**Background**

Commuters and office workers want over-ear headphones that play by radio, fold for the bag and still work by cable when the battery is flat. We sell to people who wear them for hours, often with glasses, and who throw them into a bag between uses. We need a pair of folding wireless over-ear headphones with closed cups, a microphone for calls and controls on one cup.

**Goals**

- Fit heads 125 to 155 mm wide, pressing with 2 to 4.5 N, new and after long wear.
- Lengthen by at least 20 mm a side, in steps of 4 mm or less.
- Leave an ear opening of at least 55 x 35 mm.
- Let each cup settle by itself: 12° or more up and down, 2° or more each way fore and aft.
- Fold both cups inward by 70° or more, and hold them there.
- Play for 18 hours on a charge.
- Keep left and right within 3 dB of each other.
- Pause when taken off.
- Let the owner change the ear cushions without undoing screws.

**Constraints**

- 50,000 a year, at a factory cost of 28 dollars or less.
- Open, with the length at its shortest: within 210 x 185 x 85 mm. Mass up to 300 g.
- Take a 3.5 mm audio plug, 14 mm long, and a micro-USB B plug (6.85 x 1.8 mm, 5 V).
- Survive spreading to 180 mm between cushions, a 10 N press on the button and falls from 1 m.
- Skin, sweat and 0 to 40 °C.

We assemble and test in house. Our suppliers cover machining, sheet metal, springs, plastics and rubber, casting, extrusion, textiles, foam, welding, electronics, finishing and catalogue parts.

## Design

## What the head and the bag ask

The band must be soft: 2 N on a narrow head and no more than 4.5 N on a wide one. The cup pivots hang about 150 mm below the crown, so 4.1 N bends the crown with about 620 N mm. Spread to 200 mm, beyond the brief's 180, I estimate 6.7 N and 1,010 N mm. The same 6.7 N acts 58 mm below the folding hinge, which must carry about 390 N mm against its open stop.

Cost sets one rule: both sides use the same pieces, turned half round. Of the pieces that both sides have, only the trim rings differ, because the right one has openings.

## Four choices

| Question | Option | Result |
|---|---|---|
| Band | Plastic alone, 2.6 mm | Stiff enough, but creep eats into its whole force |
| | Steel strip alone, 13 x 0.8 mm | Still needs a cover and screw bosses |
| | **2 mm plastic with a 0.7 mm strip** | Steel keeps over half the force |
| Cup mount | Fork round the cup | 71 mm cup + 2 x 6 = 83 of 85 mm, with the smallest opening only; one axis |
| | **Single outer arm with ball** | 76 mm deep; both axes in one joint |
| Electronics | All in one cup | A 6 mm cell under the arm runs about 2 mm into the board |
| | **Board right, cell left** | Needs a six-core cable over the head |
| Fold | Friction hinge | Never pulls the arm to its stops |
| | **Cam and leaf spring** | Throws the arm open or folded |

## A band that keeps its grip

The strip is stainless 301, 12 x 0.7 mm. Its bending stiffness is 195,000 x 12 x 0.7³/12 = 67,000 N mm², against about 40,000 for the grooved PC-ABS plate. At 620 N mm the strip carries some 390 N mm, or 390 x 6/(12 x 0.7²) = 400 MPa. Spread to 200 mm it reaches about 650 MPa, roughly two thirds of the yield of hard strip. Two ears at the crown locate it, and its ends slip freely.

A strip of 13 x 0.6 mm has only 46,000 N mm². With it the narrowest head would feel 2.1 N when new, and perhaps 1.7 N once the plastic has crept. The 21,000 more adds 2.1 x 21/86 = 0.5 N there, for 2.6 N new and 2.2 N worn, and 3.3 x 21/86 = 0.8 N on the widest, for 4.1 N. The groove leaves 1.4 mm of plastic under the strip, so its thickness takes only 0.1 mm from the sliders.

## Length, with a cable inside

A curved zinc slider, 14 mm wide, runs between the band and a cover. Zinc allows a 1 mm web under the cable's lane. Nine steps of 1.4° on the detent track's 121.5 mm radius give 26.7 mm, about 3 mm each. Fully out, about 29 mm of the shank is still in the channel. A bent leaf on the slider drops between the cover's teeth, and lugs stop the slider at full length. The cable lies in waves under the head pad, which pay out and take back the travel.

## Folding past a crest

Two 2 mm pins leave the middle of the hinge free for the cable. A 0.7 mm leaf presses on the slider's cam, with an estimated 105 N at the crest. I expect it to throw the arm open with 100 N mm, against 40 from the cup's weight. Zinc shoulders meet when open, and lugs stop the fold at 80°.

## A cup that settles and stays

The shell has a spherical dish of 11 mm radius, held between an acetal ball and an acetal retainer. The coil's rate is 70,000 x 0.8⁴/(8 x 12.4³ x 2) = 0.94 N/mm. Compressed by 6.4 mm it gives 6 N, which moulding tolerances hardly change. The cup leans through 16° and tilts 4° each way. The cable passes through the middle.

## Two closed cups that sound alike

A bought 40 mm driver sits in each baffle. Each shell has one 10 mm² vent behind acoustic mesh. The right cup's sockets and button would leak as well, so a rubber seal under the board and a foam strip over its edge wall them off. A board screw stands 6 mm from the button's switch to take hard presses.

The cushion rings snap on by four hooks with 45° backs, and a notch in the baffle's rim lets the owner pry them off.

## Materials and processes

| Pieces | Material and process | What it asks of the shape |
|---|---|---|
| Band, shells | PC-ABS, moulded; the band's clamp screw holes drilled | Even walls, draft, cored bosses |
| Clamps, slider covers, arms, arm covers | PC-ABS, moulded, painted | Room for paint |
| Rings, button | ABS, moulded, painted | Side cores for the right ring's openings |
| Baffles, cushion rings | ABS, moulded | Windows under the hooks |
| Sliders, lower hinges | Zinc, die cast, drilled, plated | Draft; pin holes cut afterwards |
| Balls, retainers | Acetal, moulded | Gates off the sliding faces |
| Light pipe; socket seal | PC; TPE, moulded | Small tools |
| Band strip | Stainless 301, blanked and rolled | No holes, ears with round corners |
| Detent and click leaves | Spring steel, blanked, the detent also bent; blackened | Round corners or bends |
| Pivot springs | Stainless 304, coiled | Clear of solid |
| Head pad skin and foam | EPDM and foam, pressed | Even skin |
| Cushion foam; cover | Moulded foam; leatherette stretched on a form | Edges wrapped out of sight |
| Screens, cell pad, edge seal, felt, mesh | Sheet, die cut | Stock thickness |
| Board | FR4, four layers | Sockets at its edge |

Bought: drivers, a stock 500 mAh pouch cell, electrodes, microphone, switch and its foam pad, pins, cable, sleeves and 28 thread-forming screws, 24 of them alike.

## Building it from the crown down

1. Lay the strip in the band, then bond on the pad over the cable.
2. Fit detent leaves and sliders, then screw on the slider covers.
3. Slide the click leaves into the lower hinges, press in the pins and screw on the clamps.
4. Close arm and arm cover round each hinge.
5. Thread the cable through spring, ball, shell and retainer. Screw up the pivots and fit the cell.
6. Build the baffles with drivers, rings, seals and board.
7. Solder the leads with the cups open, close them, stick in the screens and snap on the cushions.
8. Test sound, charging, controls and clamp force.

## Check against the brief

| Target | Verdict |
|---|---|
| Clamp 2 to 4.5 N | New, estimated 2.6 to 4.1 N: to be tested. After long warm wear some 2.2 N on the narrowest head: to be tested by warm creep |
| Length 20 mm, steps up to 4 mm | Met: 26.7 mm, 3 mm |
| Ear opening 55 x 35 mm | Met: 61 x 40 mm |
| Cup movement 12°; 2° each way | Met: 16°; 4° each way, 2.4° at full lean |
| Both cups fold 70° | Missed in part: either folds 80° (with its slider closed, the cushion touches the cover at 76°), but the second then rests on the first at about 42°. Each folded cup reaches past the middle of the band, so room for both at 70° means a new layout; the buyer is to be asked before release whether 80° and 42° will do for the bag |
| 18 hours | 500 mAh/25 mA = 20 h; current to be tested |
| Left and right within 3 dB | To be tested |
| Pause when taken off | Wear electrode in the right cup; to be tested |
| Cushion change | Met: no screws; about 8 N a hook, estimated |
| Size up to 210 x 185 x 85 mm | Met: 188 x 167 x 76 mm |
| Mass up to 300 g | Not shown yet: about 285 g from the drawn volumes, without sockets, the board's other parts and glue; these must be added up, and the whole is to be weighed |
| Both plugs | Openings and room in the right cup; the sockets are not drawn, so the fit is to be tested |
| Play by cable with a flat battery | Open: the board's circuit, not in the model, must feed both drivers from the jack without power; to be worked out, then tried |
| Spreading to 180 mm | Strip at about two thirds of its yield even at 200 mm; the other pieces in the load path to be tested |
| 10 N press, 1 m falls, skin, sweat and 0 to 40 °C | To be tested, falls first; the shells have sharp inside corners, where they may crack, and these must be rounded before release, with radii still to be fitted round the moving arm, the ball and the cell |
| 28 dollars | Not costed, which must be done before release; shared tools, stock parts and few screw types serve it |

The model still has the shells' sharp inside corners.

Weak spots still open:

- The click leaf has only about a tenth of its strength in hand at the crest, so its fatigue life must be worked out and the first hinges must be cycled.
- The lower hinge may yield at its spring seat under a push of about 15 N on the cushion, so seat and rails must be thickened before release.
- The sliders run at about 4 N only when greased.
- The narrowest head with the sliders fully out would ask 20° of lean, and the cup stops at 15°: the shell's hole and trough must make room for the rest.
- The foam strip over the board's edge is only lightly squeezed; if it leaks in the sound test, it must be thicker.

design.py (build123d, millimetres) builds the pieces and their assembly, and ends with product, the parts list, where each made piece names the folder of its shop programs. Its other words: bodies: what moves as one, the first standing still; joins: how the copies of a body hold; joints: a tree, each at 0 in the pose drawn; holds_by: the pair that keeps a setting, or hand, or load; lifted: off the floor for this move; stops: copies that meet at the end of a range; cables: drawn only; order: each copy with the way it comes from, and how far; show: about six seconds of the product at work; bends: pressed aside as the other moves; yearly: how many are made in a year; spec: the ratings, loads, sizes and flows of such a product; turn: leaves its place by turning. Part 1 of 2:

FILE: design.py
from functools import cache
from math import acos, atan2, cos, degrees, hypot, radians, sin, tan

from build123d import *

# A depth is measured in from the band's outer face, an inset in from the cup's widest line.

# Band
WIDTH, PLATE, DEPTH, CORNER, WALL = 32, 2, 8, 2.5, 1.5
TOP_Y, CROWN_R, SIDE_R = 89, 76, 128
PAD_ARC, CLAMP_ARC, COVER_ARC, SEAM_ARC = 49, 9.5, 25, 0.1
PAD_DEPTH, PAD_R, SKIN, FOAM_ARC = 10.5, 73.5, 1, 34
TONGUE_W, TONGUE_ARC, TONGUE_TOP = 24, 1, 5.3
SPRING_T, SPRING_W, SPRING_BACK, SPRING_SHORT, SPRING_FREE, SPRING_EARS = 0.7, 12, 1.4, 0.2, 2, (4, 16)
SPRING_FACE = SPRING_BACK + SPRING_T
RAMP = 6.4
CLAMP_SCREW_Z = 9
END_SCREW_X, END_SCREW_Y, END_SCREW_Z = 78.3, 1.4, 11.6

# Thread-forming screws and their bosses
SCREW_D, SCREW_L, PIVOT_SCREW_L, HEAD_D, HEAD_H = 1.7, 5, 12, 3.2, 1.4
PILOT_D, PILOT_L, CLEAR_D, RECESS_D = 1.35, 4.4, 2, 3.5
BOSS_D, BOSS_HOLE, PILLAR_D, WEB, BOSS_TOP = 3.6, 3.9, 5.8, 1.1, 5.4
DRAW = 0.15  # bosses end this short where their screws must clamp another piece

# Slider
SLIDER_W, SLIDER_TOP, SLIDER_TIP, SLIDER_WEB, PLAY = 14, 13.5, 15.5, 3.25, 0.15
SLIDER_BACK, CABLE_D, LANE_W = SPRING_FACE + PLAY, 1.6, 3.5
CLICKS, CLICK_ARC, TOOTH_R, TOOTH_H = 9, 1.4, 0.9, 0.7
TRAVEL = CLICKS * CLICK_ARC
NOSE_AT, STOP_AT, TRACK_Z, TRACK_W, POCKET_DEPTH = 6.8, 3.5, 3.5, 3, 3.7
DETENT_T, DETENT_R, DETENT_LEG, DETENT_SLOPE, NOSE_FLANK, NOSE_SLOPE = 0.3, 1.2, 9, 11.5, 2.2, 38

# Hinge
PIN_X, PIN_Y, KNUCKLE_R, HINGE_W, SHOULDER_W, CABLE_GAP, FOLD = 77, -5, 3, 22, 19, 3, 80
PIN_D, PIN_L, PIN_BORE = 2, 8, 2.03  # ISO 8745 grooved pins: fast in the ears, free in the reamed knuckles
SHOULDER_ARC, HUB_R, CAM_R, CAM_AT, HEEL_X, STOP_Z, STOP_FACE = 1, 1.9, 0.8, -40, 1.95, 4.4, -102
CLICK_T, CLICK_W, CLICK_R, CLICK_X = 0.7, 17, 0.7, 1.6
CLICK_TIP, EAR_END, SEAT_FRONT, SEAT_Y, SEAT_END, TAB_Y, CLICK_END, TAB_END = 2, -5, -9, -12.3, -16, -21, -23, -29.5  # down the arm from the pin
VAULT_H, VAULT_R, ROOT_R, WINDOW_R = 0.15, 300, 0.5, 2
SEAT_LINE = ((-6, 0), (-1.2, 0), (0, 0.02), (0.5, 0.25), (6, 0.5))  # from SEAT_Y, and up from the spring
RAIL_Z, RAIL_W, TAB_X = CLICK_W / 2 + ROOT_R, 4.5, -0.3
ARM_SCREW_X, ARM_SCREW_Y, ARM_SCREW_Z, ARM_BOSS_TOP, NOTCH_Y = 3.9, -26.5, 4.4, 5.6, -5

# Arm and pivot
ARM_R, ARM_TURN, ARM_RUN = 92, 36.5, 25.5
ARM_COVER_R, ARM_COVER_RUN = 105, 23
PIVOT_Z, BALL_R, BALL_FOOT, BALL_FLOOR, BALL_FLOAT, POST_X, POST_END = 16.5, 11, 7.8, 9.2, 0.5, 3.6, 9.9
COIL_D, COIL_WIRE, COIL_TURNS, COIL_FREE, COIL_SEAT = 13.2, 0.8, 2, 11.6, 14.4
DISH_HOLE, DISH_HOLE_Y, RETAINER_Z, RETAINER_ARC, SLEEVE_D, SLEEVE_L, LEAD_HOLE_Y = (12.8, 9, 2.6), 0.7, 2.8, 38, 3.1, 3.5, 2.8
LEAN, TILT, TURN = {"right": (-1, 15), "left": (-15, 1)}, (-4, 4), (-1.5, 1.5)  # up and down, fore and aft, and about the cup's axis

# Cup
CUP_X, CUP_Y, CUP_LEAN = 50.5, -55, 27
END_R, END_Y, FLANK_X = 33, 15.5, 21.5  # an oval of four arcs, 97 x 76
FLANK_R = END_R + hypot(FLANK_X, END_Y)
DOME_H, DOME_INSET, DOME_R, SHELL = 16, 18, 21, 1.6
TROUGH_W, TROUGH_Y, TROUGH_FLOOR = 34.4, -17.5, ((-38, 2.4), (-6, 10.9), (9, 10.7), (50, 1.8))
VENT_SIZE, VENT_Y, MESH_SIZE = (5.5, 2), -20, (8, 11, 0.3)
RING_H, RING_INSET, RING_WALL = 7.8, 2.5, 1.65
CUSHION_Z, CUSHION_FACE, OPENING_INSET, LEATHER, CUSHION_RING_T = -9, -29.5, 18, 0.5, 1.2
BUTTON_AT, BUTTON_W, BUTTON_H, MIC_AT, MIC_HOLE = 19, 13.8, 6.8, 51, 1.2
PORTS_AT, JACK_AT, JACK_NOSE, USB_MOUTH, LAMP_Y, LAMP_X = -42, -18, -0.4, -1.3, -6.4, -4.6

# Inside the cup
BAFFLE_Z, PILLAR_END, PILLARS = CUSHION_Z + SHELL, 4, [(x, y) for x in (-28, 28) for y in (-15, 15)]
HOOK_X, HOOK_Y, HOOK_W, HOOK_T, CATCH_Z, BARB = 22, 25, 5, 1, -3.6, 0.4
DRIVER_D, DRIVER_RIM, MAGNET_D, DRIVER_H, TERMINALS = 40, 3, 18, 5.3, [(-3, -18), (3, -18)]
WEAR_D, WEAR_BORE, FLEX_T, WEAR_HOLE = 35, 31, 0.2, (0, -23)
BOARD_Z, BOARD_T, BOARD_W, BOARD_ENDS = -1.6, 1, 48, (30.6, 28.4)
BOARD_SCREWS = [(20.5, -10.5), (2.4, -40.4), (-20, 15), (-6, 40.4)]
CELL_SIZE, CELL_Y, CELL_PAD, CELL_PAD_Y = (37, 25, 6), 26, (26, 6, 7), 28  # a 602535 pouch cell, over its protection board
SEAT_INSET, MIC_Z, LAMP_Z, SWITCH_INSET, SWITCH_Z, BUTTON_TRAVEL, BUTTON_GAP = 3.9, -4.4, -4, 4.8, -3.2, 0.25, 0.7
FELT_D, FELT_BORE, FELT_T, SCREEN_INSET, SCREEN_T = 32, 19, 1, OPENING_INSET + 0.1, 1
SEAL_FOOT, SEAL_SQUEEZE, SEAL_BACK, SEAL_BESIDE_USB, SEAL_AT = 1.4, 0.6, ((-17, -29.3), (11.5, -29.3)), ((0, -5.4), (-4.6, -4.4), (-8.3, -4.4)), 40
EDGE_SEAL_INSETS, EDGE_SEAL_ARC, EDGE_SEAL_T = (RING_WALL, 6), (-54, 44), 3
PAD_PITCH, WIRE_D, CORE_D, LAMP_REACH = 3.6, 0.4, 0.3, 3.4
LOOP_REACH, LOOP_Z = 28, 0.6  # slack in the leads from pivot to baffle and cell: the cup leans, and lies open for soldering
WIRE_PADS = {"cell": (-15, 2), "thermistor": (-15, -5.2), "left driver": (-15, -12.4), "right driver": (-8, -19),  # the first pad of each row
             "touch": (15, -7.5), "microphone": (20, -19), "wear": (8, -19)}
TABLE_TILT, TABLE_Z = 9, 29.5

LOW = (Align.CENTER, Align.CENTER, Align.MIN)
HIGH = (Align.CENTER, Align.CENTER, Align.MAX)


def along(radius, angle):
    """A step along an arc whose centre lies on -x."""
    return Pos(-radius, 0) * Rot(0, 0, angle) * Pos(radius, 0)


def rim(angle):
    """A place on the lower end arc of the cup's widest line, counted from its lowest point; x points out."""
    return Pos(0, -END_Y) * Rot(0, 0, angle - 90) * Pos(END_R, 0)


def pair(place, z):
    return [Pos(0, 0, side * z) * place for side in (-1, 1)]


def under_trough(y):
    """A place on the inside of the floor of the shell's trough; z points out."""
    (y0, z0), (y1, z1) = next((a, b) for a, b in zip(TROUGH_FLOOR, TROUGH_FLOOR[1:]) if y < b[0])
    slope = atan2(z1 - z0, y1 - y0)
    return Pos(0, y, z0 + (y - y0) * tan(slope) - SHELL) * Rot(degrees(slope), 0, 0)


def polar(radius, angle):
    return radius * cos(radians(angle)), radius * sin(radians(angle))


INWARD, OVER = Rot(0, -90, 0), Rot(0, 180, 0)
TOP = Pos(0, TOP_Y) * Rot(0, 0, 90)
PAD = Pos(-PAD_DEPTH + DEPTH, 0)
CLAMP = TOP * along(CROWN_R, -PAD_ARC - CLAMP_ARC / 2)
COVER = CLAMP * along(CROWN_R, -CLAMP_ARC / 2) * along(SIDE_R, -COVER_ARC / 2)
SEAM = COVER * along(SIDE_R, -COVER_ARC / 2)
NOSE = along(SIDE_R, NOSE_AT) * Pos(-POCKET_DEPTH, 0, TRACK_Z)
HINGE = Pos(PIN_X, PIN_Y)
PINS = [turn * Pos(0, 0, HINGE_W / 2) for turn in (Pos(), OVER)]
CLICK = Plane.YZ.offset(CLICK_X)
CUP = Pos(CUP_X, CUP_Y) * Rot(0, 0, -CUP_LEAN) * Rot(0, 90, 0)
ARM_END = SEAM * along(ARM_R, -ARM_TURN) * Pos(0, -ARM_RUN)
ARM_COVER_TURN = 90 - PAD_ARC - CLAMP_ARC - COVER_ARC + CUP_LEAN
ARM_FACE = (CUP.inverse() * SEAM * along(ARM_COVER_R, -ARM_COVER_TURN) * Pos(-DEPTH, 0)).position.Z
BOARD = Pos(0, 0, BOARD_Z + BOARD_T) * OVER
CLAMP_SCREWS = pair(INWARD, CLAMP_SCREW_Z)
END_SCREWS = pair(Pos(END_SCREW_X, END_SCREW_Y) * Rot(90, 0, 0), END_SCREW_Z)
ARM_SCREWS = pair(Pos(ARM_SCREW_X, ARM_SCREW_Y) * Rot(0, 0, -CUP_LEAN) * INWARD, ARM_SCREW_Z)  # in the arm mould's line of draw
POSTS = [Pos(x, 0, POST_END) * OVER for x in (-POST_X, POST_X)]
ARM_BOSSES = [CUP.inverse() * HINGE * place * Pos(0, 0, ARM_BOSS_TOP - DRAW) for place in ARM_SCREWS] + POSTS
HOOKS = [Rot(0, 0, turn) * Pos(HOOK_X, y) for turn in (0, 180) for y in (-HOOK_Y, HOOK_Y)]
FLOOR = DEPTH - WALL
CELL, MESH = under_trough(CELL_Y), under_trough(VENT_Y)


def outline(*points, radii=()):
    """A polygon; radii rounds its corners, in the same order."""
    with BuildSketch() as shape:
        with BuildLine():
            Polyline(*points, close=True)
        make_face()
        for point, radius in zip(points, radii):
            if radius:
                fillet(shape.vertices().sort_by_distance(point)[0], radius)
    return shape.sketch


def section(depth0, half0, depth1, half1, radius=0):
    """A section across the band, with round corners at depth1."""
    return outline((-depth1, -half1), (-depth1, half1), (-depth0, half0), (-depth0, -half0), radii=(radius, radius))


def curved(profile, radius, start, end):
    with BuildPart() as part:
        with BuildSketch(Plane(along(radius, start) * Plane.XZ.location)):
            add(profile)
        revolve(axis=Axis((-radius, 0, 0), (0, 0, 1)), revolution_arc=end - start)
    return part.part


def slab(profile, width, plane=Plane.XY):
    with BuildPart() as part:
        with BuildSketch(plane):
            add(profile)
        extrude(amount=width / 2, both=True)
    return part.part


def strap(profile, radius, turn, run):
    """The arm's run from the seam: an arc, a straight and a round end."""
    with BuildPart() as part:
        add(curved(profile, radius, -turn, -2 * SEAM_ARC))
        with BuildSketch(Plane(along(radius, -turn) * Plane.XZ.location)):
            add(profile)
        extrude(amount=run)
        end = Plane(along(radius, -turn) * Pos(0, -run) * Plane.XZ.location)
        with BuildSketch(end):
            add(profile)
            split(bisect_by=Plane.XZ, keep=Keep.BOTTOM)
        revolve(axis=Axis(end.origin, end.x_dir), revolution_arc=180)
    return part.part


def peg(diameter, root, tip, draft=1):
    """A round boss or core pin along z, of this diameter at its tip."""
    length = abs(tip - root)
    return Solid.make_cone(diameter / 2 + length * tan(radians(draft)), diameter / 2, length, Plane((0, 0, root), z_dir=(0, 0, tip - root)))


def rib(length, thickness, root, tip):
    """A rib along x with 1 degree of draft."""
    with BuildPart() as part:
        with BuildSketch(Plane.XY.offset(tip)):
            Rectangle(length, thickness)
        extrude(amount=root - tip, taper=-1)
    return part.part


def pilot(mouth, length=PILOT_L):
    """A screw's hole; a longer one cores its boss out to the wall."""
    return peg(PILOT_D - 2 * (length - PILOT_L) * tan(radians(0.5)), mouth + 0.1, mouth - length, 0.5)


def screw_well(boss_top):
    """Through a cover's pillar: the room for the boss, the screw's hole and its head's recess."""
    return peg(BOSS_HOLE, 0, boss_top) + peg(CLEAR_D, DEPTH, 0, 0.2) + peg(RECESS_D, DEPTH + 3, boss_top + WEB)


def oval(inset):
    with BuildSketch() as shape:
        x, y, _ = Vector(0, END_Y) + Vector(FLANK_X, END_Y).normalized() * (END_R - inset)
        with BuildLine():
            for side in (-1, 1):
                ThreePointArc((x, side * y), (0, side * (END_Y + END_R - inset)), (-x, side * y))
                ThreePointArc((side * x, y), (side * (FLANK_R - FLANK_X - inset), 0), (side * x, -y))
        make_face()
    return shape.sketch


def hoop(profile, filled=False):
    """A profile (-inset, z) led round the cup's oval; filled closes the middle."""
    joint, box = degrees(atan2(END_Y, FLANK_X)), profile.bounding_box()
    with BuildPart() as part:
        with PolarLocations(FLANK_R - FLANK_X, 2):
            add(curved(profile, FLANK_R, -joint, joint))
        with PolarLocations(END_Y + END_R, 2, 90):
            add(curved(profile, END_R, joint - 90, 90 - joint))
        if filled:
            with BuildSketch(Plane.XY.offset(box.min.Y)):
                add(oval(-box.min.X - 1))
            extrude(amount=box.size.Y)
    return part.part


PLATE_SECTION = section(PLATE, WIDTH / 2, 0, WIDTH / 2 - 0.5, 1)
COVER_SECTION = section(PLATE, WIDTH / 2, DEPTH, WIDTH / 2 - 0.4, CORNER)
CHANNEL_SECTION = section(0, WIDTH / 2 - WALL + 0.1, FLOOR, WIDTH / 2 - WALL - 0.3, CORNER - WALL)


def end_slot(z0, z1, width, taper=0):
    """Round a cover's end screw and out to the band."""
    with BuildPart() as part:
        with BuildSketch(Plane.XY.offset(z0)):
            with Locations((width / 2, 0)):
                SlotCenterToCenter(width, width)
        extrude(amount=z1 - z0, taper=taper)
    return part.part


def arch(profile, short=0):
    """A section led over the crown and down both sides, to so many degrees short of the band's ends."""
    with BuildPart() as part:
        with Locations(TOP):
            add(curved(profile, CROWN_R, -PAD_ARC - CLAMP_ARC, PAD_ARC + CLAMP_ARC))
        with Locations(COVER, OVER * COVER):
            add(curved(profile, SIDE_R, short - COVER_ARC / 2, COVER_ARC / 2))
    return part.part


def spring_ears(depth, play=0):
    """The band spring's two ears at the crown, which keep it in its place"""
    length, width = SPRING_EARS
    with BuildPart() as ears:
        with BuildSketch(Plane.YZ):
            RectangleRounded(length + play, width + play, 0.5)
        extrude(amount=-DEPTH)
        add(curved(section(SPRING_BACK, WIDTH, depth, WIDTH), CROWN_R, -5, 5), mode=Mode.INTERSECT)
    return TOP * ears.part


def spring_bed():
    """The band spring's groove"""
    return arch(section(PLATE + 0.5, SPRING_W / 2 + 0.2, SPRING_BACK, SPRING_W / 2 + 0.1), -0.5) + spring_ears(PLATE + 0.5, 0.3)


@cache
def band_moulding():
    with BuildPart() as boss:  # a ramp behind it lets the core draw straight out
        with BuildSketch(Plane.XY.offset(BOSS_TOP)):
            Rectangle(BOSS_D, BOSS_D)
        with BuildSketch(Plane.XY.offset(PLATE / 2)):
            with Locations((0, RAMP / 2)):
                Rectangle(BOSS_D + 0.4, BOSS_D + RAMP)
        loft()
    with BuildPart() as lugs:
        with Locations(END_SCREWS):
            add(end_slot(-WEB, -24, BOSS_D, -0.7))
        with Locations(COVER):
            add(curved(section(PLATE / 2, WIDTH, DEPTH, WIDTH), SIDE_R, -COVER_ARC / 2, COVER_ARC / 2), mode=Mode.INTERSECT)
    with BuildPart() as band:
        add(arch(PLATE_SECTION))
        add(spring_bed(), mode=Mode.SUBTRACT)
        for side in (Pos(), OVER):
            add(side * lugs.part)
            with Locations([side * place for place in END_SCREWS]):
                add(pilot(-WEB), mode=Mode.SUBTRACT)
            with Locations([side * CLAMP * place for place in CLAMP_SCREWS]):
                add(boss.part)
    return band.part


def clamp_pilots():
    return [side * CLAMP * place * Pos(0, 0, BOSS_TOP) for side in (Pos(), OVER) for place in CLAMP_SCREWS]


def make_band():
    with BuildPart() as band:
        add(band_moulding())
        with Locations(clamp_pilots()):
            Cylinder(PILOT_D / 2, PILOT_L - 0.4, align=HIGH, mode=Mode.SUBTRACT)
    return band.part


def make_band_spring():
    """Runs on under both sliders and is free to slip at its ends. Rolled 2 degrees tighter than it sits, it never pulls the band open;
    together they close the cups with 2.6 to 4.1 N on heads 121 to 155 wide"""
    with BuildPart() as spring:
        add(arch(section(SPRING_BACK, SPRING_W / 2, SPRING_FACE, SPRING_W / 2), SPRING_SHORT))
        add(spring_ears(SPRING_FACE))
    return spring.part


def pad_body(skin, depth, arc):
    """The head pad less a skin, from this depth inward."""
    with BuildPart() as part:
        with Locations(PAD):
            add(curved(section(-4, WIDTH / 2 + 0.2 - skin, DEPTH - skin, WIDTH / 2 - 0.6 - skin, CORNER + 0.5 - skin), PAD_R + DEPTH, -55, 55))
        add(curved(section(depth, WIDTH, 2 * PAD_DEPTH, WIDTH), CROWN_R, -arc, arc), mode=Mode.INTERSECT)
    return part.part


def tongue(radius, at):
    """The lip that a clamp traps"""
    with BuildPart() as part:
        add(curved(section(TONGUE_TOP, TONGUE_W / 2, FLOOR, TONGUE_W / 2), radius, at - 0.6, at + TONGUE_ARC))
        add(curved(section(TONGUE_TOP, TONGUE_W / 2, FLOOR + 0.9, TONGUE_W / 2), radius, at - 0.6, at))
    return part.part


def make_pad_skin():
    with BuildPart() as skin:
        add(pad_body(0, PLATE, PAD_ARC))
        add(pad_body(SKIN, 0, PAD_ARC + 1), mode=Mode.SUBTRACT)
        with Locations(Pos(), Rot(180, 0, 0)):
            add(tongue(CROWN_R, PAD_ARC))
    return skin.part


def make_pad_foam():
    """Its channel holds the waves of the cable"""
    with BuildPart() as foam:
        add(pad_body(SKIN, SPRING_FACE, FOAM_ARC))
        add(curved(section(PLATE, 8, SPRING_FACE + 2.2, 7.5, 1), CROWN_R, -PAD_ARC, PAD_ARC), mode=Mode.SUBTRACT)
    return foam.part


def make_clamp():
    with BuildPart() as clamp:
        add(curved(COVER_SECTION, CROWN_R, -CLAMP_ARC / 2 + SEAM_ARC, CLAMP_ARC / 2))
        add(curved(CHANNEL_SECTION, CROWN_R, -CLAMP_ARC, CLAMP_ARC), mode=Mode.SUBTRACT)
        with Locations(CLAMP_SCREWS):
            add(peg(PILLAR_D, FLOOR + 0.5, BOSS_TOP))
            add(screw_well(BOSS_TOP), mode=Mode.SUBTRACT)
        with Locations(pair(Pos(), 4)):  # ribs that hold the band spring down and lead the cable
            add(curved(section(SPRING_FACE, 0.5, FLOOR + 0.3, 0.6), CROWN_R, -2.5, 2.5))
    return clamp.part


def stop_lug(at, root, tip, length, width):
    """One of the two lugs that end the slider's travel"""
    shape = outline((5 - root, 0), (5 - tip, 0), (5 - tip, 0.6 * length), (5 - root, length))
    return along(SIDE_R, at) * Pos(-5, 0, -TRACK_Z) * Rot(0, 0, -11) * slab(shape, width)


def make_slider_cover():
    ends, guide = (-COVER_ARC / 2, COVER_ARC / 2), SLIDER_W / 2 + PLAY
    with BuildPart() as end_walls:
        with Locations(pair(Pos(), END_SCREW_Z - 0.2)):
            add(curved(section(PLATE, 3.6, FLOOR + 0.3, 3.6), SIDE_R, ends[0], 0))
        split(bisect_by=Plane(COVER.inverse() * END_SCREWS[0] * Pos(0, 0, -WEB)))
    with BuildPart() as guides:
        with Locations(pair(Pos(), guide + 0.5)):
            add(curved(section(PLATE, 0.47, FLOOR + 0.3, 0.63), SIDE_R, *ends))
        split(bisect_by=Plane(along(SIDE_R, ends[1] - 0.4) * Pos(-TONGUE_TOP, 0) * Rot(0, 0, -34) * Plane.XZ.location))
    with BuildPart() as cover:
        add(curved(COVER_SECTION, SIDE_R, *ends))
        add(curved(CHANNEL_SECTION, SIDE_R, -COVER_ARC, COVER_ARC), mode=Mode.SUBTRACT)
        add(guides.part)
        add(end_walls.part)
        add(tongue(SIDE_R, ends[1]) - curved(section(0, guide + 0.3, DEPTH, guide + 0.3), SIDE_R, 0, COVER_ARC))  # the slider passes between its halves
        with Locations([along(SIDE_R, NOSE_AT + (0.5 - k) * CLICK_ARC) * Pos(TOOTH_H - TOOTH_R - FLOOR, 0, TRACK_Z) for k in range(CLICKS + 2)]):
            Cylinder(TOOTH_R, TRACK_W - 0.4)  # detent track
        add(stop_lug(STOP_AT - TRAVEL, FLOOR + 0.5, 4.5, -4.8, TRACK_W - 0.4))
        with Locations([COVER.inverse() * place for place in END_SCREWS]):
            add(end_slot(0, 3, RECESS_D), mode=Mode.SUBTRACT)
            Cylinder(CLEAR_D / 2, 3 * WEB, mode=Mode.SUBTRACT)
    return cover.part

def by_pin(depth, arc=0):
    """A point of the band's end, seen from the hinge pin."""
    return tuple((HINGE.inverse() * SEAM * along(SIDE_R, -arc) * Pos(-depth, 0)).position)[:2]


def detent_line():
    """Half the detent spring's middle line: foot, knee and nose."""
    (leg, rise), (flank, height) = polar(DETENT_LEG, DETENT_SLOPE), polar(NOSE_FLANK, NOSE_SLOPE)
    foot = -DETENT_T / 2 * cos(radians(DETENT_SLOPE))
    return (foot, -leg - flank), (foot - rise, -flank), (foot - rise - height, 0)

def shank(half, end):
    """The slider's shank up to an angle, with draft on its sides and a lead-in at its end."""
    front = FLOOR - PLAY
    with BuildPart() as part:
        add(curved(section(SLIDER_BACK, half, front, half - 0.14), SIDE_R, -COVER_ARC / 2 - SHOULDER_ARC, end))
        with Locations(along(SIDE_R, end) * Pos(-front, 0)):
            add(slab(outline((0.6, 0.4), (-0.3, -2), (-0.3, 0.4)), WIDTH), mode=Mode.SUBTRACT)
    return part.part


def knuckles():
    """The cam's nose lifts the click spring most at 32 degrees. A step under the round ends the fold."""
    back, front, half, nose = SLIDER_BACK, FLOOR - PLAY, SLIDER_W / 2, polar(KNUCKLE_R - CAM_R, CAM_AT)
    flank = degrees(acos((HUB_R - CAM_R) / (KNUCKLE_R - CAM_R)))
    upper, lower = ([polar(HUB_R, angle), Vector(nose) + polar(CAM_R, angle)] for angle in (CAM_AT + flank, CAM_AT - flank))
    with BuildSketch() as cam:
        Circle(KNUCKLE_R)
        add(outline((0, 0), polar(5, STOP_FACE - FOLD), (-5, 5), polar(5, 145)), mode=Mode.INTERSECT)
        Circle(HUB_R)
        with Locations(nose):
            Circle(CAM_R)
        add(outline(*lower, *upper[::-1]))
        add(outline(by_pin(back, SHOULDER_ARC), by_pin(back + 1), by_pin(front - 0.2), polar(KNUCKLE_R, 145), (0, 0), upper[0], (HEEL_X, CLICK_TIP + PLAY)))
    with BuildSketch() as boss:
        Circle(KNUCKLE_R)
        add(outline((-4, 0.2 + nose[1] - CAM_R), (nose[0], nose[1] - CAM_R), nose, (0, 1), (-4, 1)), mode=Mode.INTERSECT)
    with BuildPart() as part:
        add(slab(cam.sketch, SLIDER_W + 1))
        add(slab(boss.sketch, 2 * STOP_Z))
        add(HINGE.inverse() * COVER * curved(section(back, half, back + 8.2, half - 0.28), SIDE_R, -COVER_ARC, 0), mode=Mode.INTERSECT)  # draft
        add(slab(outline(by_pin(back), by_pin(back, SHOULDER_ARC), by_pin(back + 1.8, SHOULDER_ARC), by_pin(back + 1.8, 0.21)), SHOULDER_W))  # the shoulders
    return COVER.inverse() * HINGE * part.part


@cache
def slider_casting():
    """Slider and upper hinge half in one. The cable lies in a walled lane between detent and stop, whose narrow tip grips it."""
    seam, lane = -COVER_ARC / 2, CABLE_D / 2
    with BuildPart() as seat:  # of the detent spring
        add(curved(section(0, TRACK_Z, SLIDER_WEB + 1.3, TRACK_Z), SIDE_R, NOSE_AT - 6, COVER_ARC))
        with BuildSketch(Plane(Pos(0, 0, -TRACK_Z) * NOSE * INWARD)):
            Rectangle(WIDTH, 0.6 - 2 * detent_line()[0][1])
        extrude(amount=2, taper=-9, mode=Mode.SUBTRACT)
    with BuildPart() as channel:
        add(curved(section(DEPTH, TRACK_W / 2 + 0.32, SLIDER_WEB, TRACK_W / 2 + 0.15), SIDE_R, seam, COVER_ARC))
        split(bisect_by=Plane(Pos(0, -25.5) * Rot(0, 0, 3) * Plane.XZ.location), keep=Keep.BOTTOM)
    with BuildPart() as slider:
        add(shank(SLIDER_W / 2, SLIDER_TOP))
        add(knuckles())
        add(Pos(0, 0, -TRACK_Z) * channel.part, mode=Mode.SUBTRACT)
        add(Pos(0, 0, TRACK_Z) * (channel.part - seat.part), mode=Mode.SUBTRACT)
        add(shank(LANE_W / 2, SLIDER_TIP) & curved(section(0, WIDTH, DEPTH, WIDTH), SIDE_R, SLIDER_TOP - 1, COVER_ARC))
        add(curved(section(DEPTH, lane + 0.2, SLIDER_WEB, lane + 0.03), SIDE_R, seam, SLIDER_TOP - 2), mode=Mode.SUBTRACT)
        add(curved(section(DEPTH, lane, SLIDER_WEB, lane - 0.17), SIDE_R, seam, COVER_ARC), mode=Mode.SUBTRACT)
        add(curved(section(SLIDER_WEB, CABLE_GAP / 2, 12, CABLE_GAP / 2 + 0.3), SIDE_R, seam - 10, seam + 0.5), mode=Mode.SUBTRACT)
        add(curved(section(0, CABLE_GAP / 2 - 0.1, SLIDER_WEB, CABLE_GAP / 2), SIDE_R, seam - 10, seam - SHOULDER_ARC), mode=Mode.SUBTRACT)
        add(stop_lug(STOP_AT, SLIDER_WEB, FLOOR - PLAY - 0.2, 3, TRACK_W + 1))
    return slider.part


def make_slider():
    with BuildPart() as slider:
        add(slider_casting())
        with Locations(COVER.inverse() * HINGE):
            Cylinder(PIN_BORE / 2, HINGE_W, mode=Mode.SUBTRACT)
    return slider.part


def make_detent_spring():
    """Stands on its two ends and presses its nose between the cover's teeth; drawn free. Track and shank are greased, and the slider moves at about 4 N"""
    foot, knee, nose = detent_line()
    with BuildPart() as spring:
        with BuildSketch():
            with BuildLine():
                FilletPolyline(foot, knee, nose, *[(x, -y) for x, y in (knee, foot)], radius=DETENT_R + DETENT_T / 2)
            trace(line_width=DETENT_T)
        extrude(amount=TRACK_W / 2, both=True)
    return spring.part


def boss_slot(x0, x1):
    """Where the arm's slanted bosses pass through a plate between x0 and x1: the slot's middle and its length."""
    slant = radians(CUP_LEAN)
    return ARM_SCREW_Y + (ARM_SCREW_X - (x0 + x1) / 2) * tan(slant), BOSS_HOLE / cos(slant) + (x1 - x0) * tan(slant)


def under_arm():
    """All that lies inside the arm's inner face."""
    return SEAM * strap(section(PLATE, WIDTH / 2 + 2, 2 * DEPTH, WIDTH / 2 + 2), ARM_R, ARM_TURN, ARM_RUN)


def click_windows():
    """The click spring's room in the lower hinge, before and behind its seat"""
    ear, radii = SLIDER_W / 2 + PLAY, (0, 0, CLICK_R, WINDOW_R)
    side = [(8, ear), (EAR_END, ear), (EAR_END, RAIL_Z), (SEAT_FRONT, RAIL_Z)]
    with BuildPart() as part:
        with BuildSketch(CLICK):
            add(outline(*side, *[(y, -z) for y, z in reversed(side)], radii=radii + radii[::-1]))
            with Locations((SEAT_END - 10, 0)):
                RectangleRounded(20, 2 * RAIL_Z, WINDOW_R)
        extrude(amount=4, taper=-3)
    return part.part


@cache
def lower_hinge_casting():
    """Two ears; behind them: two rails that bear the click spring's moment, its seat, and two tabs under its tail, which take the screws."""
    half, inner = HINGE_W / 2, SLIDER_W / 2
    with BuildSketch() as ear:
        Circle(KNUCKLE_R)
        add(outline((6, 4), (0, 4), polar(KNUCKLE_R, 230), (0.5, EAR_END + 0.1), (6, EAR_END - 0.6)))
    with BuildPart() as ears:
        add(slab(ear.sketch, HINGE_W + 1))
        with Locations(pair(Pos(), (half + inner) / 2)):
            add(slab(section(-5, (half - inner) / 2, 4, (half - inner) / 2 - 0.25), WIDTH, Plane.XZ), mode=Mode.INTERSECT)
        split(bisect_by=Plane(HINGE.inverse() * SEAM * along(SIDE_R, -SHOULDER_ARC) * Plane.XZ.location))  # the face that meets the slider's shoulder
    with BuildPart() as frame:
        add(slab(outline((6, -1.8), (0.2, -2), (TAB_X, TAB_Y), (TAB_X, TAB_END), (6, TAB_END - 0.2)), WIDTH))
        add(slab(section(-5, RAIL_Z + RAIL_W, 1, RAIL_Z + RAIL_W - 0.2), 4 * WIDTH, Plane.XZ), mode=Mode.INTERSECT)
        with BuildSketch(CLICK):
            with Locations((TAB_Y + 15, 0)):
                Rectangle(30, 2 * RAIL_Z)
            Rectangle(-3 * TAB_END, CABLE_GAP - 0.6)
        extrude(amount=-4, taper=-2, mode=Mode.SUBTRACT)
        vault = outline((0, -RAIL_Z), (VAULT_H, 0), (0, RAIL_Z), (-2, RAIL_Z), (-2, -RAIL_Z), radii=(ROOT_R, VAULT_R, ROOT_R))
        for y, rise in SEAT_LINE:  # the bent spring lies flat on a sloped land, and the vault leads its force in beside the rails
            with BuildSketch(Plane.XZ.offset(-SEAT_Y - y)):
                with Locations((CLICK_X + CLICK_T + rise, 0)):
                    add(vault)
        loft(ruled=True, mode=Mode.SUBTRACT)
    with BuildPart() as hinge:
        add(ears.part)
        add(frame.part)
        with Locations(pair(Pos(), (STOP_Z + inner + 0.8) / 2)):  # the fold's stops
            add(slab(outline(polar(HUB_R + 0.15, STOP_FACE), polar(3.8, STOP_FACE), (0.5, EAR_END + 0.1), (3, EAR_END + 0.1), (3, -2.65)), inner + 0.2 - STOP_Z))
        add(click_windows(), mode=Mode.SUBTRACT)
        add(HINGE.inverse() * under_arm(), mode=Mode.INTERSECT)
        y, length = boss_slot(TAB_X, CLICK_X)
        with BuildSketch(Plane.YZ.offset(CLICK_X)):
            with Locations((y, -ARM_SCREW_Z), (y, ARM_SCREW_Z)):
                SlotOverall(length, BOSS_HOLE)
        extrude(amount=-3, taper=-2, mode=Mode.SUBTRACT)
    return hinge.part


def make_lower_hinge():
    with BuildPart() as hinge:
        add(lower_hinge_casting())
        Cylinder(PIN_D / 2, WIDTH, mode=Mode.SUBTRACT)
    return hinge.part


def click_blank():
    """The click spring's outline. Its shoulders lie behind the ears, and its tail before the arm's bosses."""
    side = [(CLICK_END, CLICK_W / 2), (EAR_END - 0.2, CLICK_W / 2), (EAR_END - 0.2, SLIDER_W / 2 - 0.1), (CLICK_TIP, SLIDER_W / 2 - 0.1)]
    return side + [(y, -z) for y, z in reversed(side)]


def make_click_spring():
    """Drawn free. On the greased cam it throws the arm open with 100 N mm and folded with 65, against 40 from the cup's weight"""
    with BuildPart() as spring:
        with BuildSketch(CLICK):
            add(outline(*click_blank(), radii=[CLICK_R] * 8))
        extrude(amount=CLICK_T)
    return spring.part


def arm_pilots():
    return [place * pilot(0, length) for place, length in zip(ARM_BOSSES, [PILOT_L] * 2 + [PIVOT_Z - POST_END - 0.3] * 2)]


def make_arm():
    with BuildPart() as bosses:
        with Locations(ARM_BOSSES):
            add(peg(BOSS_D, -16, 0, 0.6))
        with Locations([Pos(x, 0) * Rot(0, 0, 90) for x in (-POST_X, POST_X)]):  # gussets take a pull on the cup
            add(rib(6.8, 1, 20, POST_END + 0.4))
        add(CUP.inverse() * SEAM * strap(section(PLATE / 2, WIDTH / 2, 2 * DEPTH, WIDTH / 2), ARM_R, ARM_TURN, ARM_RUN), mode=Mode.INTERSECT)
    with BuildPart() as arm:
        with Locations(CUP.inverse() * SEAM):
            add(strap(PLATE_SECTION, ARM_R, ARM_TURN, ARM_RUN))
        add(bosses.part)
        add(arm_pilots(), mode=Mode.SUBTRACT)
    return arm.part


def make_arm_cover():
    run, hinge = (ARM_COVER_R, ARM_COVER_TURN, ARM_COVER_RUN), CUP.inverse() * HINGE
    screws = [hinge * place for place in ARM_SCREWS]
    with BuildPart() as pillars:  # they press the lower hinge on the arm
        with Locations(screws):
            add(peg(PILLAR_D, DEPTH + 2, 1, 0.6))
        split(bisect_by=Plane(hinge * Pos(TAB_X, 0) * INWARD))
        add(CUP.inverse() * SEAM * strap(section(0, WIDTH / 2, DEPTH - WALL / 2, WIDTH / 2), *run), mode=Mode.INTERSECT)
    with BuildPart() as cover:
        with Locations(CUP.inverse() * SEAM):
            add(strap(section(PLATE / 2, WIDTH / 2 + 0.05, DEPTH, WIDTH / 2 - 0.4, CORNER), *run))
            add(strap(CHANNEL_SECTION, *run), mode=Mode.SUBTRACT)
        add(CUP.inverse() * under_arm(), mode=Mode.INTERSECT)
        add(pillars.part)
        with Locations(screws):
            add(screw_well(ARM_BOSS_TOP), mode=Mode.SUBTRACT)
        with BuildSketch(Plane(hinge * Pos(0, NOTCH_Y) * Rot(0, 0, -CUP_LEAN) * INWARD)):  # the knuckles' window, whose sides keep the pins in
            RectangleRounded(HINGE_W + 0.6, 12, 0.5, align=(Align.CENTER, Align.MIN))
        extrude(amount=10, both=True, mode=Mode.SUBTRACT)
        add(peg(COIL_D + 3, ARM_FACE + WALL / 2, COIL_SEAT + 1))  # in this seat the pivot spring holds the cover's end on the arm
        add(peg(COIL_D + 0.6, ARM_FACE - 1, COIL_SEAT), mode=Mode.SUBTRACT)
        with BuildSketch():
            Circle(COIL_D / 2 - COIL_WIRE)
            Rectangle(CABLE_GAP, COIL_D + 4)
        extrude(amount=PIVOT_Z, mode=Mode.SUBTRACT)
    return cover.part


def make_pivot_ball():
    """Floats on the retainer's pillars, and its spring presses the shell's dish onto the retainer"""
    with BuildPart() as ball:
        with Locations((0, 0, PIVOT_Z)):
            Sphere(BALL_R - 0.03)
        split(bisect_by=Plane.XY.offset(ARM_FACE - BALL_FLOAT), keep=Keep.BOTTOM)
        split(bisect_by=Plane.XY.offset(BALL_FOOT))
        add(peg(COIL_D + 0.3, ARM_FACE, BALL_FLOOR, 30), mode=Mode.SUBTRACT)
        with BuildSketch(Plane.XY.offset(BALL_FOOT)):
            SlotCenterToCenter(2 * POST_X, BOSS_HOLE + 0.1)
        extrude(amount=2, mode=Mode.SUBTRACT)
    return ball.part


def make_pivot_spring():
    """6 N, at 0.9 N a mm: the cup turns at 33 N mm, twice the moment of its weight"""
    return washer(COIL_D, COIL_D - 2 * COIL_WIRE, COIL_SEAT - BALL_FLOOR)


def on_dish(angle, wall=0):
    """A point (r, z) on the inside of the shell's dish, or a wall beyond it."""
    r, z = polar(BALL_R + SHELL + wall, angle - 90)
    return r, PIVOT_Z + z


def make_retainer():
    """Its seat bears on the inside of the shell's dish, and its pillars reach through dish and ball to the arm's posts. The touch leads pass beside the cable's sleeve, and glue (not drawn) seals both lead holes"""
    bore, floor = SLEEVE_D / 2 - 0.1, RETAINER_Z + WEB
    with BuildPart() as retainer:
        with BuildSketch(Plane.XZ):
            add(outline((bore, RETAINER_Z), (6.3, RETAINER_Z), on_dish(RETAINER_ARC, 1.2), on_dish(RETAINER_ARC, -1), on_dish(26, -1), (4.8, floor), (bore, floor)))
            with Locations((0, PIVOT_Z)):
                Circle(BALL_R + SHELL, mode=Mode.SUBTRACT)
        revolve(axis=Axis.Z)
        with Locations((-POST_X, 0), (POST_X, 0)):
            add(peg(BOSS_D, floor, POST_END, 0.6))
            add(peg(CLEAR_D - 0.15, RETAINER_Z, POST_END, 0.6), mode=Mode.SUBTRACT)
        with Locations((0, -LEAD_HOLE_Y, floor), (0, LEAD_HOLE_Y, floor)):
            Cylinder(0.5, 3 * WEB, mode=Mode.SUBTRACT)
    return retainer.part


def dome(wall, foot):
    """The shell's dome less a wall, carried straight down to z = foot."""
    with BuildSketch() as profile:
        with BuildLine():
            arc = RadiusArc((0, 0), (-DOME_INSET, DOME_H), -DOME_R, mode=Mode.PRIVATE)
            start, middle, end = (arc @ t + (arc.arc_center - arc @ t).normalized() * wall for t in (0, 0.5, 1))
            ThreePointArc(start, middle, end)
            Polyline(end, (-24, end.Y), (-24, foot), (start.X, foot), start) if foot else Polyline(end, (-24, end.Y), (-24, 0), start)
        make_face()
    return hoop(profile.sketch, filled=True)


def trough(wall):
    """The bed in which the arm lies, widened by a wall."""
    floor = outline(*[(y, z - wall) for y, z in TROUGH_FLOOR], (TROUGH_FLOOR[-1][0], 20), (TROUGH_FLOOR[0][0], 20))
    with BuildPart() as part:
        with BuildSketch():
            with Locations((0, TROUGH_Y + 40)):
                SlotCenterToCenter(80, TROUGH_W + 2 * wall, rotation=90)
        extrude(amount=19, taper=-2)
        add(slab(floor, 60, Plane.YZ), mode=Mode.INTERSECT)
    return part.part


def make_shell():
    with BuildPart() as lip:  # locates the ring, and stops short of the sockets
        add(hoop(outline((-1.8, 0), (-2.1, -1), (-3, -1), (-3.1, 5), (-2.4, 5), (-0.9, 0))))
        split(bisect_by=Plane.XZ.offset(31), keep=Keep.BOTTOM)
    with BuildPart() as inside:
        add(trough(SHELL))
        with Locations((0, 0, PIVOT_Z)):
            Sphere(BALL_R + SHELL)
        with Locations(PILLARS):
            add(peg(BOSS_D, DOME_H, PILLAR_END + DRAW, 0.6))
        with Locations([(1.14 * x, y) for x, y in PILLARS]):
            add(rib(6, 0.9, DOME_H, PILLAR_END + 0.6))
        with Locations((0, CELL_Y - 0.65)):  # the walls of the cell's pocket
            with GridLocations(24, CELL_SIZE[1] + 1.8, 2, 2):
                add(rib(6, 0.9, 9.5, 0))
            with GridLocations(CELL_SIZE[0] + 1.5, 0, 2, 1):
                add(Rot(0, 0, 90) * rib(15, 0.9, DOME_H, 0))
        add(dome(SHELL / 2, -1), mode=Mode.INTERSECT)
    with BuildPart() as shell:
        add(dome(0, 0))
        add(dome(SHELL, -1), mode=Mode.SUBTRACT)
        add(lip.part)
        add(inside.part)
        add(trough(0), mode=Mode.SUBTRACT)
        with Locations((0, 0, PIVOT_Z)):
            Sphere(BALL_R, mode=Mode.SUBTRACT)
        with BuildSketch():
            with Locations((0, DISH_HOLE_Y)):
                RectangleRounded(*DISH_HOLE)
            with Locations((0, VENT_Y)):  # each closed cup's one vent, 10 mm2
                SlotOverall(*VENT_SIZE, rotation=90)
        extrude(amount=DOME_H, mode=Mode.SUBTRACT)
        with Locations([Pos(x, y) * OVER for x, y in PILLARS]):
            add(pilot(-PILLAR_END - DRAW), mode=Mode.SUBTRACT)
    return shell.part


def make_vent_mesh():
    """Water-repellent acoustic mesh of 160 rayl"""
    with BuildPart() as mesh:
        with BuildSketch():
            RectangleRounded(*MESH_SIZE[:2], 1)
        extrude(amount=-MESH_SIZE[2])
    return mesh.part


def make_cell_pad():
    """Drawn free; squeezed by up to a fifth, it keeps the cell in its pocket"""
    with BuildPart() as pad:
        with BuildSketch():
            RectangleRounded(*CELL_PAD[:2], 1)
        extrude(amount=CELL_PAD[2])
    return pad.part


def on_ring(z, wall=0):
    """A point of the ring's cone, or of one inside it."""
    return z * RING_INSET / RING_H - wall, z


@cache
def make_left_ring():
    return hoop(outline(on_ring(0), on_ring(-RING_H), on_ring(-RING_H, RING_WALL), on_ring(0, RING_WALL)))


def port(angle, y, z):
    """An opening's axis in the ring; z points out."""
    return rim(angle) * Pos(0, y, z) * Rot(0, 90, 0)


def ports():
    """The right ring's openings: micro-USB B, light pipe and microphone."""
    draw = PORTS_AT + 90  # the pinhole's side core draws square to the others
    return [(port(PORTS_AT, -0.25, BOARD_Z - 1.4), RectangleRounded(3.2, 8.5, 0.4)), (port(PORTS_AT, LAMP_Y, LAMP_Z), Circle(0.85)),
            (port(draw, (END_R - RING_INSET) * sin(radians(MIC_AT - draw)), MIC_Z), Circle(MIC_HOLE / 2))]


def jack_notch():
    """Lets the 3.5 mm jack's nose stand out to the cup's widest line, so that a plain plug seats"""
    with BuildPart() as notch:
        add(curved(outline((2, 0), (2, -RING_H), on_ring(-RING_H, RING_WALL), on_ring(0, RING_WALL)), END_R, -10, 10))
        with Locations((0, 0, BOARD_Z + 0.1)):
            Box(20, 6.8, RING_H, align=HIGH, mode=Mode.INTERSECT)
    return rim(JACK_AT) * notch.part


def make_right_ring():
    openings = ports()
    with BuildPart() as seat:  # for the microphone
        with Locations(rim(MIC_AT) * Pos(2.05 - SEAT_INSET, 0)):
            add(rib(4, 4.8, -7.3, -2))
        add(hoop(outline(on_ring(0, 1), on_ring(-RING_H, 1), (-6, -RING_H), (-6, 0))), mode=Mode.INTERSECT)
    with BuildPart() as ring:
        add(make_left_ring())
        add(seat.part)
        for place, shape in openings:
            with BuildSketch(Plane(place)):
                add(shape)
            extrude(amount=-8, mode=Mode.SUBTRACT)
        with Locations(rim(BUTTON_AT) * Pos(0, 0, -BUTTON_H)):
            Box(12, BUTTON_W + 2 * PLAY, RING_H, align=LOW, mode=Mode.SUBTRACT)
        add(jack_notch(), mode=Mode.SUBTRACT)
    return ring.part

def make_button():
    low = PLAY - BUTTON_H
    with BuildPart() as flange:
        add(curved(outline(on_ring(-2.1, RING_WALL), on_ring(low, RING_WALL), on_ring(low, RING_WALL + 1), on_ring(-2.1, RING_WALL + 1)), END_R, -20, 20))
        Box(20, BUTTON_W + 2.6, 20, mode=Mode.INTERSECT)
    with BuildPart() as button:
        add(curved(outline(on_ring(-PLAY), on_ring(low), on_ring(low, 2), on_ring(-2.1, 2), on_ring(-2.1, 1.1), on_ring(-PLAY, 1.1)), END_R, -20, 20))
        Box(20, BUTTON_W, 20, mode=Mode.INTERSECT)
        add(flange.part)
        with Locations((1 + BUTTON_GAP - SWITCH_INSET, 0, SWITCH_Z)):
            Box(2, 3, 2)
    return button.part

def make_light_pipe():
    """Its 45 degree face turns the light of both lamps outward"""
    with BuildPart() as pipe:
        add(slab(outline((0, 1.2), (0, -1.2), (0.9 - LAMP_REACH, -1.2), (-1 - LAMP_REACH, 0.7), (-1 - LAMP_REACH, 1.2)), 2.8, Plane.XZ))
        with BuildSketch(Plane.YZ):
            Circle(0.75)
        extrude(amount=2.3)
    return pipe.part


def make_socket_seal():
    """Walls both sockets and the button off from the air behind the driver, so that the two cups sound alike. 40 Shore A, drawn free:
    its thin lip folds under the board, and its ends rise between the board's edge and the ring"""
    with BuildPart() as seal:
        with BuildSketch():
            with BuildLine():
                FilletPolyline(*[(rim(PORTS_AT) * Pos(point)).position for point in SEAL_BESIDE_USB], *SEAL_BACK, rim(SEAL_AT).position, radius=SEAL_FOOT)
            trace(line_width=SEAL_FOOT)
        extrude(amount=BOARD_Z + BOARD_T - BAFFLE_Z + SEAL_SQUEEZE / 2, taper=3)
        with Locations((0, 0, -BAFFLE_Z)):
            add(hoop(outline(on_ring(0, RING_WALL - 0.2), on_ring(-RING_H, RING_WALL - 0.2), (-24, -RING_H), (-24, 0)), filled=True), mode=Mode.INTERSECT)
        with Locations((0, -END_Y, BOARD_Z - BAFFLE_Z + SEAL_SQUEEZE)):
            Cylinder(BOARD_ENDS[0] - 0.2, RING_H, align=LOW, mode=Mode.SUBTRACT)
    return seal.part


def make_edge_seal():
    """Soft closed-cell foam on the board's back, over the gap at its edge. Drawn free: the shell's dome squeezes its edge by a fifth"""
    outer, inner = EDGE_SEAL_INSETS
    return curved(outline((-outer, 0), (-outer, EDGE_SEAL_T), (-inner, EDGE_SEAL_T), (-inner, 0)), END_R, *EDGE_SEAL_ARC)


def make_baffle():
    """"""
    edge, spigot = -RING_INSET - 0.5, -RING_INSET - RING_WALL - 0.1
    with BuildPart() as baffle:
        add(hoop(outline((edge, CUSHION_Z), (edge, -RING_H), (spigot, -RING_H), (spigot, BAFFLE_Z), (-24, BAFFLE_Z), (-24, CUSHION_Z)), filled=True))
        add(peg(DRIVER_D + 2.4, BAFFLE_Z, BAFFLE_Z + 2.4))
        add(peg(DRIVER_D + 0.2, BAFFLE_Z + 3, BAFFLE_Z), mode=Mode.SUBTRACT)
        with Locations(PILLARS):
            add(peg(PILLAR_D, BAFFLE_Z, PILLAR_END))
            add(peg(RECESS_D, CUSHION_Z - 1, PILLAR_END - WEB), mode=Mode.SUBTRACT)
            Cylinder(CLEAR_D / 2, 2 * RING_H, mode=Mode.SUBTRACT)
        with Locations(BOARD_SCREWS):
            add(peg(BOSS_D, BAFFLE_Z, BOARD_Z))
            add(pilot(BOARD_Z), mode=Mode.SUBTRACT)
        with Locations([hook * Pos(0.7, 0) for hook in HOOKS]):
            add(rib(1.2, HOOK_W, BAFFLE_Z, CATCH_Z))
        with Locations([hook * Pos(-0.85, 0, CATCH_Z) for hook in HOOKS]):
            Box(1.8, HOOK_W + 0.4, RING_H, align=HIGH, mode=Mode.SUBTRACT)
        with Locations((0, END_Y + END_R + edge, CUSHION_Z)):  # a notch for prying the cushion off, short of the lip on which it seals
            Box(8, 3, 1, mode=Mode.SUBTRACT)
        with BuildSketch(Plane.XY.offset(CUSHION_Z)):  # grille, and a wire hole that the driver's glue seals; the glue is not drawn
            with Locations((0, 0), *PolarLocations(6, 6).local_locations, *PolarLocations(12, 12).local_locations):
                Circle(2)
            with Locations(WEAR_HOLE):
                Circle(0.5)
        extrude(amount=SHELL, mode=Mode.SUBTRACT)
        with BuildSketch(Plane.XY.offset(CUSHION_Z)):  # the wear electrode's bed
            Circle(WEAR_D / 2 + 0.2)
            with Locations(WEAR_HOLE):
                Rectangle(3, 12, align=(Align.CENTER, Align.MIN))
                Circle(1.5)
            Circle(WEAR_BORE / 2 - 0.2, mode=Mode.SUBTRACT)
        extrude(amount=FLEX_T, mode=Mode.SUBTRACT)
    return baffle.part


def cushion(skin):
    """The cushion's section less a skin."""
    shape = outline((-0.4, CUSHION_Z), (-2, -18), (-7.5, CUSHION_FACE), (0.5 - OPENING_INSET, CUSHION_FACE), (-OPENING_INSET, CUSHION_Z), radii=(2.2, 20, 9, 4, 1))
    with BuildSketch() as profile:
        add(shape)
        if skin:
            offset(amount=-skin)
    return profile.sketch


def make_cushion_cover():
    with BuildSketch() as profile:
        add(cushion(0))
        add(cushion(LEATHER), mode=Mode.SUBTRACT)
        with Locations((-10.5, CUSHION_Z)):  # both edges wrap under the cushion ring
            Rectangle(9, 2, mode=Mode.SUBTRACT)
    return hoop(profile.sketch)


def make_cushion_foam():
    """"""
    with BuildSketch() as profile:
        add(cushion(LEATHER))
        split(bisect_by=Plane.XZ.offset(LEATHER + CUSHION_RING_T - CUSHION_Z))
    return hoop(profile.sketch)


def barb_window():
    """The opening under a hook, through which the mould forms its barb."""
    with BuildPart() as part:
        with BuildSketch(Plane.XY.offset(CUSHION_Z - 2)):
            with Locations((0.9, 0)):
                Rectangle(2, HOOK_W + 1.2)
        with BuildSketch(Plane.XY.offset(CATCH_Z + BARB)):
            with Locations((0.6, 0)):
                Rectangle(1.2, HOOK_W + 0.3)
        loft()
    return part.part


def make_cushion_ring():
    """Four hooks snap it to the baffle, at 1.7% of strain. Their 45 degree backs let go at about 8 N each"""
    top, tip = CUSHION_Z - LEATHER, BARB + 0.1
    with BuildPart() as ring:
        with BuildSketch(Plane.XY.offset(top)):
            add(oval(3.2))
            add(oval(OPENING_INSET - 1), mode=Mode.SUBTRACT)
        extrude(amount=-CUSHION_RING_T)
        with Locations(HOOKS):
            add(slab(outline((-HOOK_T - 0.2, top), (0.3, top), (0.3, CATCH_Z), (-HOOK_T, CATCH_Z)), HOOK_W, Plane.XZ))
            add(barb_window(), mode=Mode.SUBTRACT)
            add(slab(outline((-HOOK_T, CATCH_Z), (-0.1, CATCH_Z - 0.2), (tip, CATCH_Z + BARB), (tip, CATCH_Z + 0.6), (-0.1, CATCH_Z + 1.7), (-HOOK_T, CATCH_Z + 1.7)), HOOK_W, Plane.XZ))
    return ring.part


def make_screen():
    """"""
    with BuildPart() as screen:
        with BuildSketch(Plane.XY.offset(CUSHION_Z)):
            add(oval(SCREEN_INSET))
        extrude(amount=-SCREEN_T)
    return screen.part


def washer(outside, bore, thickness):
    with BuildPart() as part:
        Cylinder(outside / 2, thickness, align=LOW)
        Cylinder(bore / 2, thickness, align=LOW, mode=Mode.SUBTRACT)
    return part.part


def make_damping_felt():
    return washer(FELT_D, FELT_BORE, FELT_T)


def make_main_board():
    """The bare board"""
    with BuildPart() as board:
        with BuildSketch():
            Rectangle(BOARD_W, 2 * END_Y + 16)
            for y, radius in zip((-END_Y, END_Y), BOARD_ENDS):
                with Locations((0, y)):
                    Circle(radius)
            Rectangle(BOARD_W, 100, mode=Mode.INTERSECT)
            with Locations(rim(-BUTTON_AT)):  # room for the button's stroke
                Rectangle(7.4, 30, mode=Mode.SUBTRACT)
            with Locations([(-x, y) for x, y in BOARD_SCREWS]):
                Circle(CLEAR_D / 2, mode=Mode.SUBTRACT)
        extrude(amount=BOARD_T)
    return board.part


# Bought parts
def make_screw(length=SCREW_L):
    with BuildPart() as screw:
        with BuildSketch(Plane.XZ):
            add(outline((0, -length), (0.15, -length), (SCREW_D / 2, 1.4 - length), (SCREW_D / 2, 0), (HEAD_D / 2, 0), (HEAD_D / 2, 0.8), (1.1, HEAD_H), (0, HEAD_H)))
        revolve(axis=Axis.Z)
    return screw.part


def make_hinge_pin():
    """ISO 8745: its grooved half, drawn as it sits, grips the lower hinge's ear; its smooth half turns in the knuckle."""
    with BuildPart() as pin:
        Cylinder(PIN_D / 2 - 0.005, PIN_L, align=HIGH)
        Cylinder(PIN_D / 2 + 0.005, PIN_L / 2 - 0.3, align=HIGH)
        chamfer(pin.edges().sort_by(Axis.Z)[0], 0.3)
    return pin.part


def make_cable_sleeve():
    """Slit, so that it goes round the threaded cable. Pressed into the retainer, it grips the jacket and keeps a pull from the solder joints."""
    with BuildPart() as sleeve:
        Cylinder(SLEEVE_D / 2, SLEEVE_L, align=LOW)
        Cylinder(SLEEVE_D / 2 + 0.35, 1, align=HIGH)
        Cylinder(CABLE_D / 2, 3 * SLEEVE_L, mode=Mode.SUBTRACT)
        Box(0.1, SLEEVE_D, 3 * SLEEVE_L, align=(Align.CENTER, Align.MIN, Align.CENTER), mode=Mode.SUBTRACT)
    return sleeve.part


def make_driver():
    with BuildPart() as driver:
        Cylinder(DRIVER_D / 2, DRIVER_RIM, align=LOW)
        Cylinder(MAGNET_D / 2, DRIVER_H, align=LOW)
        Cylinder(DRIVER_D / 2 - 2, 0.5, align=LOW, mode=Mode.SUBTRACT)
        with Locations([(x, y, DRIVER_RIM) for x, y in TERMINALS]):
            Box(2.5, 2, 0.6, align=LOW)
    return driver.part


def make_cell():
    with BuildPart() as cell:
        Box(*CELL_SIZE, align=HIGH)
        fillet(cell.edges().filter_by(Axis.X), 1.5)
    return cell.part


def make_touch_electrode():
    return Cylinder(12, FLEX_T, align=LOW)


def make_wear_electrode():
    return washer(WEAR_D, WEAR_BORE, FLEX_T)


def make_microphone():
    return Cylinder(2.3, 2, align=HIGH)


def make_button_pad():
    """Takes up the tolerances between button and switch, and holds the button out with a tenth of the switch's force."""
    return Box(1, 3, 2, align=(Align.MAX, Align.CENTER, Align.CENTER))


def make_switch():
    with BuildPart() as switch:
        with Locations((-2.1, 0, 0)):
            Box(2.6, 4.5, 2 * (BOARD_Z - SWITCH_Z))
        with Locations((-0.8, 0, 0)):
            Box(2 * (0.7 + BUTTON_TRAVEL), 2.1, 1.3, mode=Mode.SUBTRACT)
    return switch.part


def make_switch_plunger():
    return Box(1.5, 2, 1.2, align=(Align.MAX, Align.CENTER, Align.CENTER))
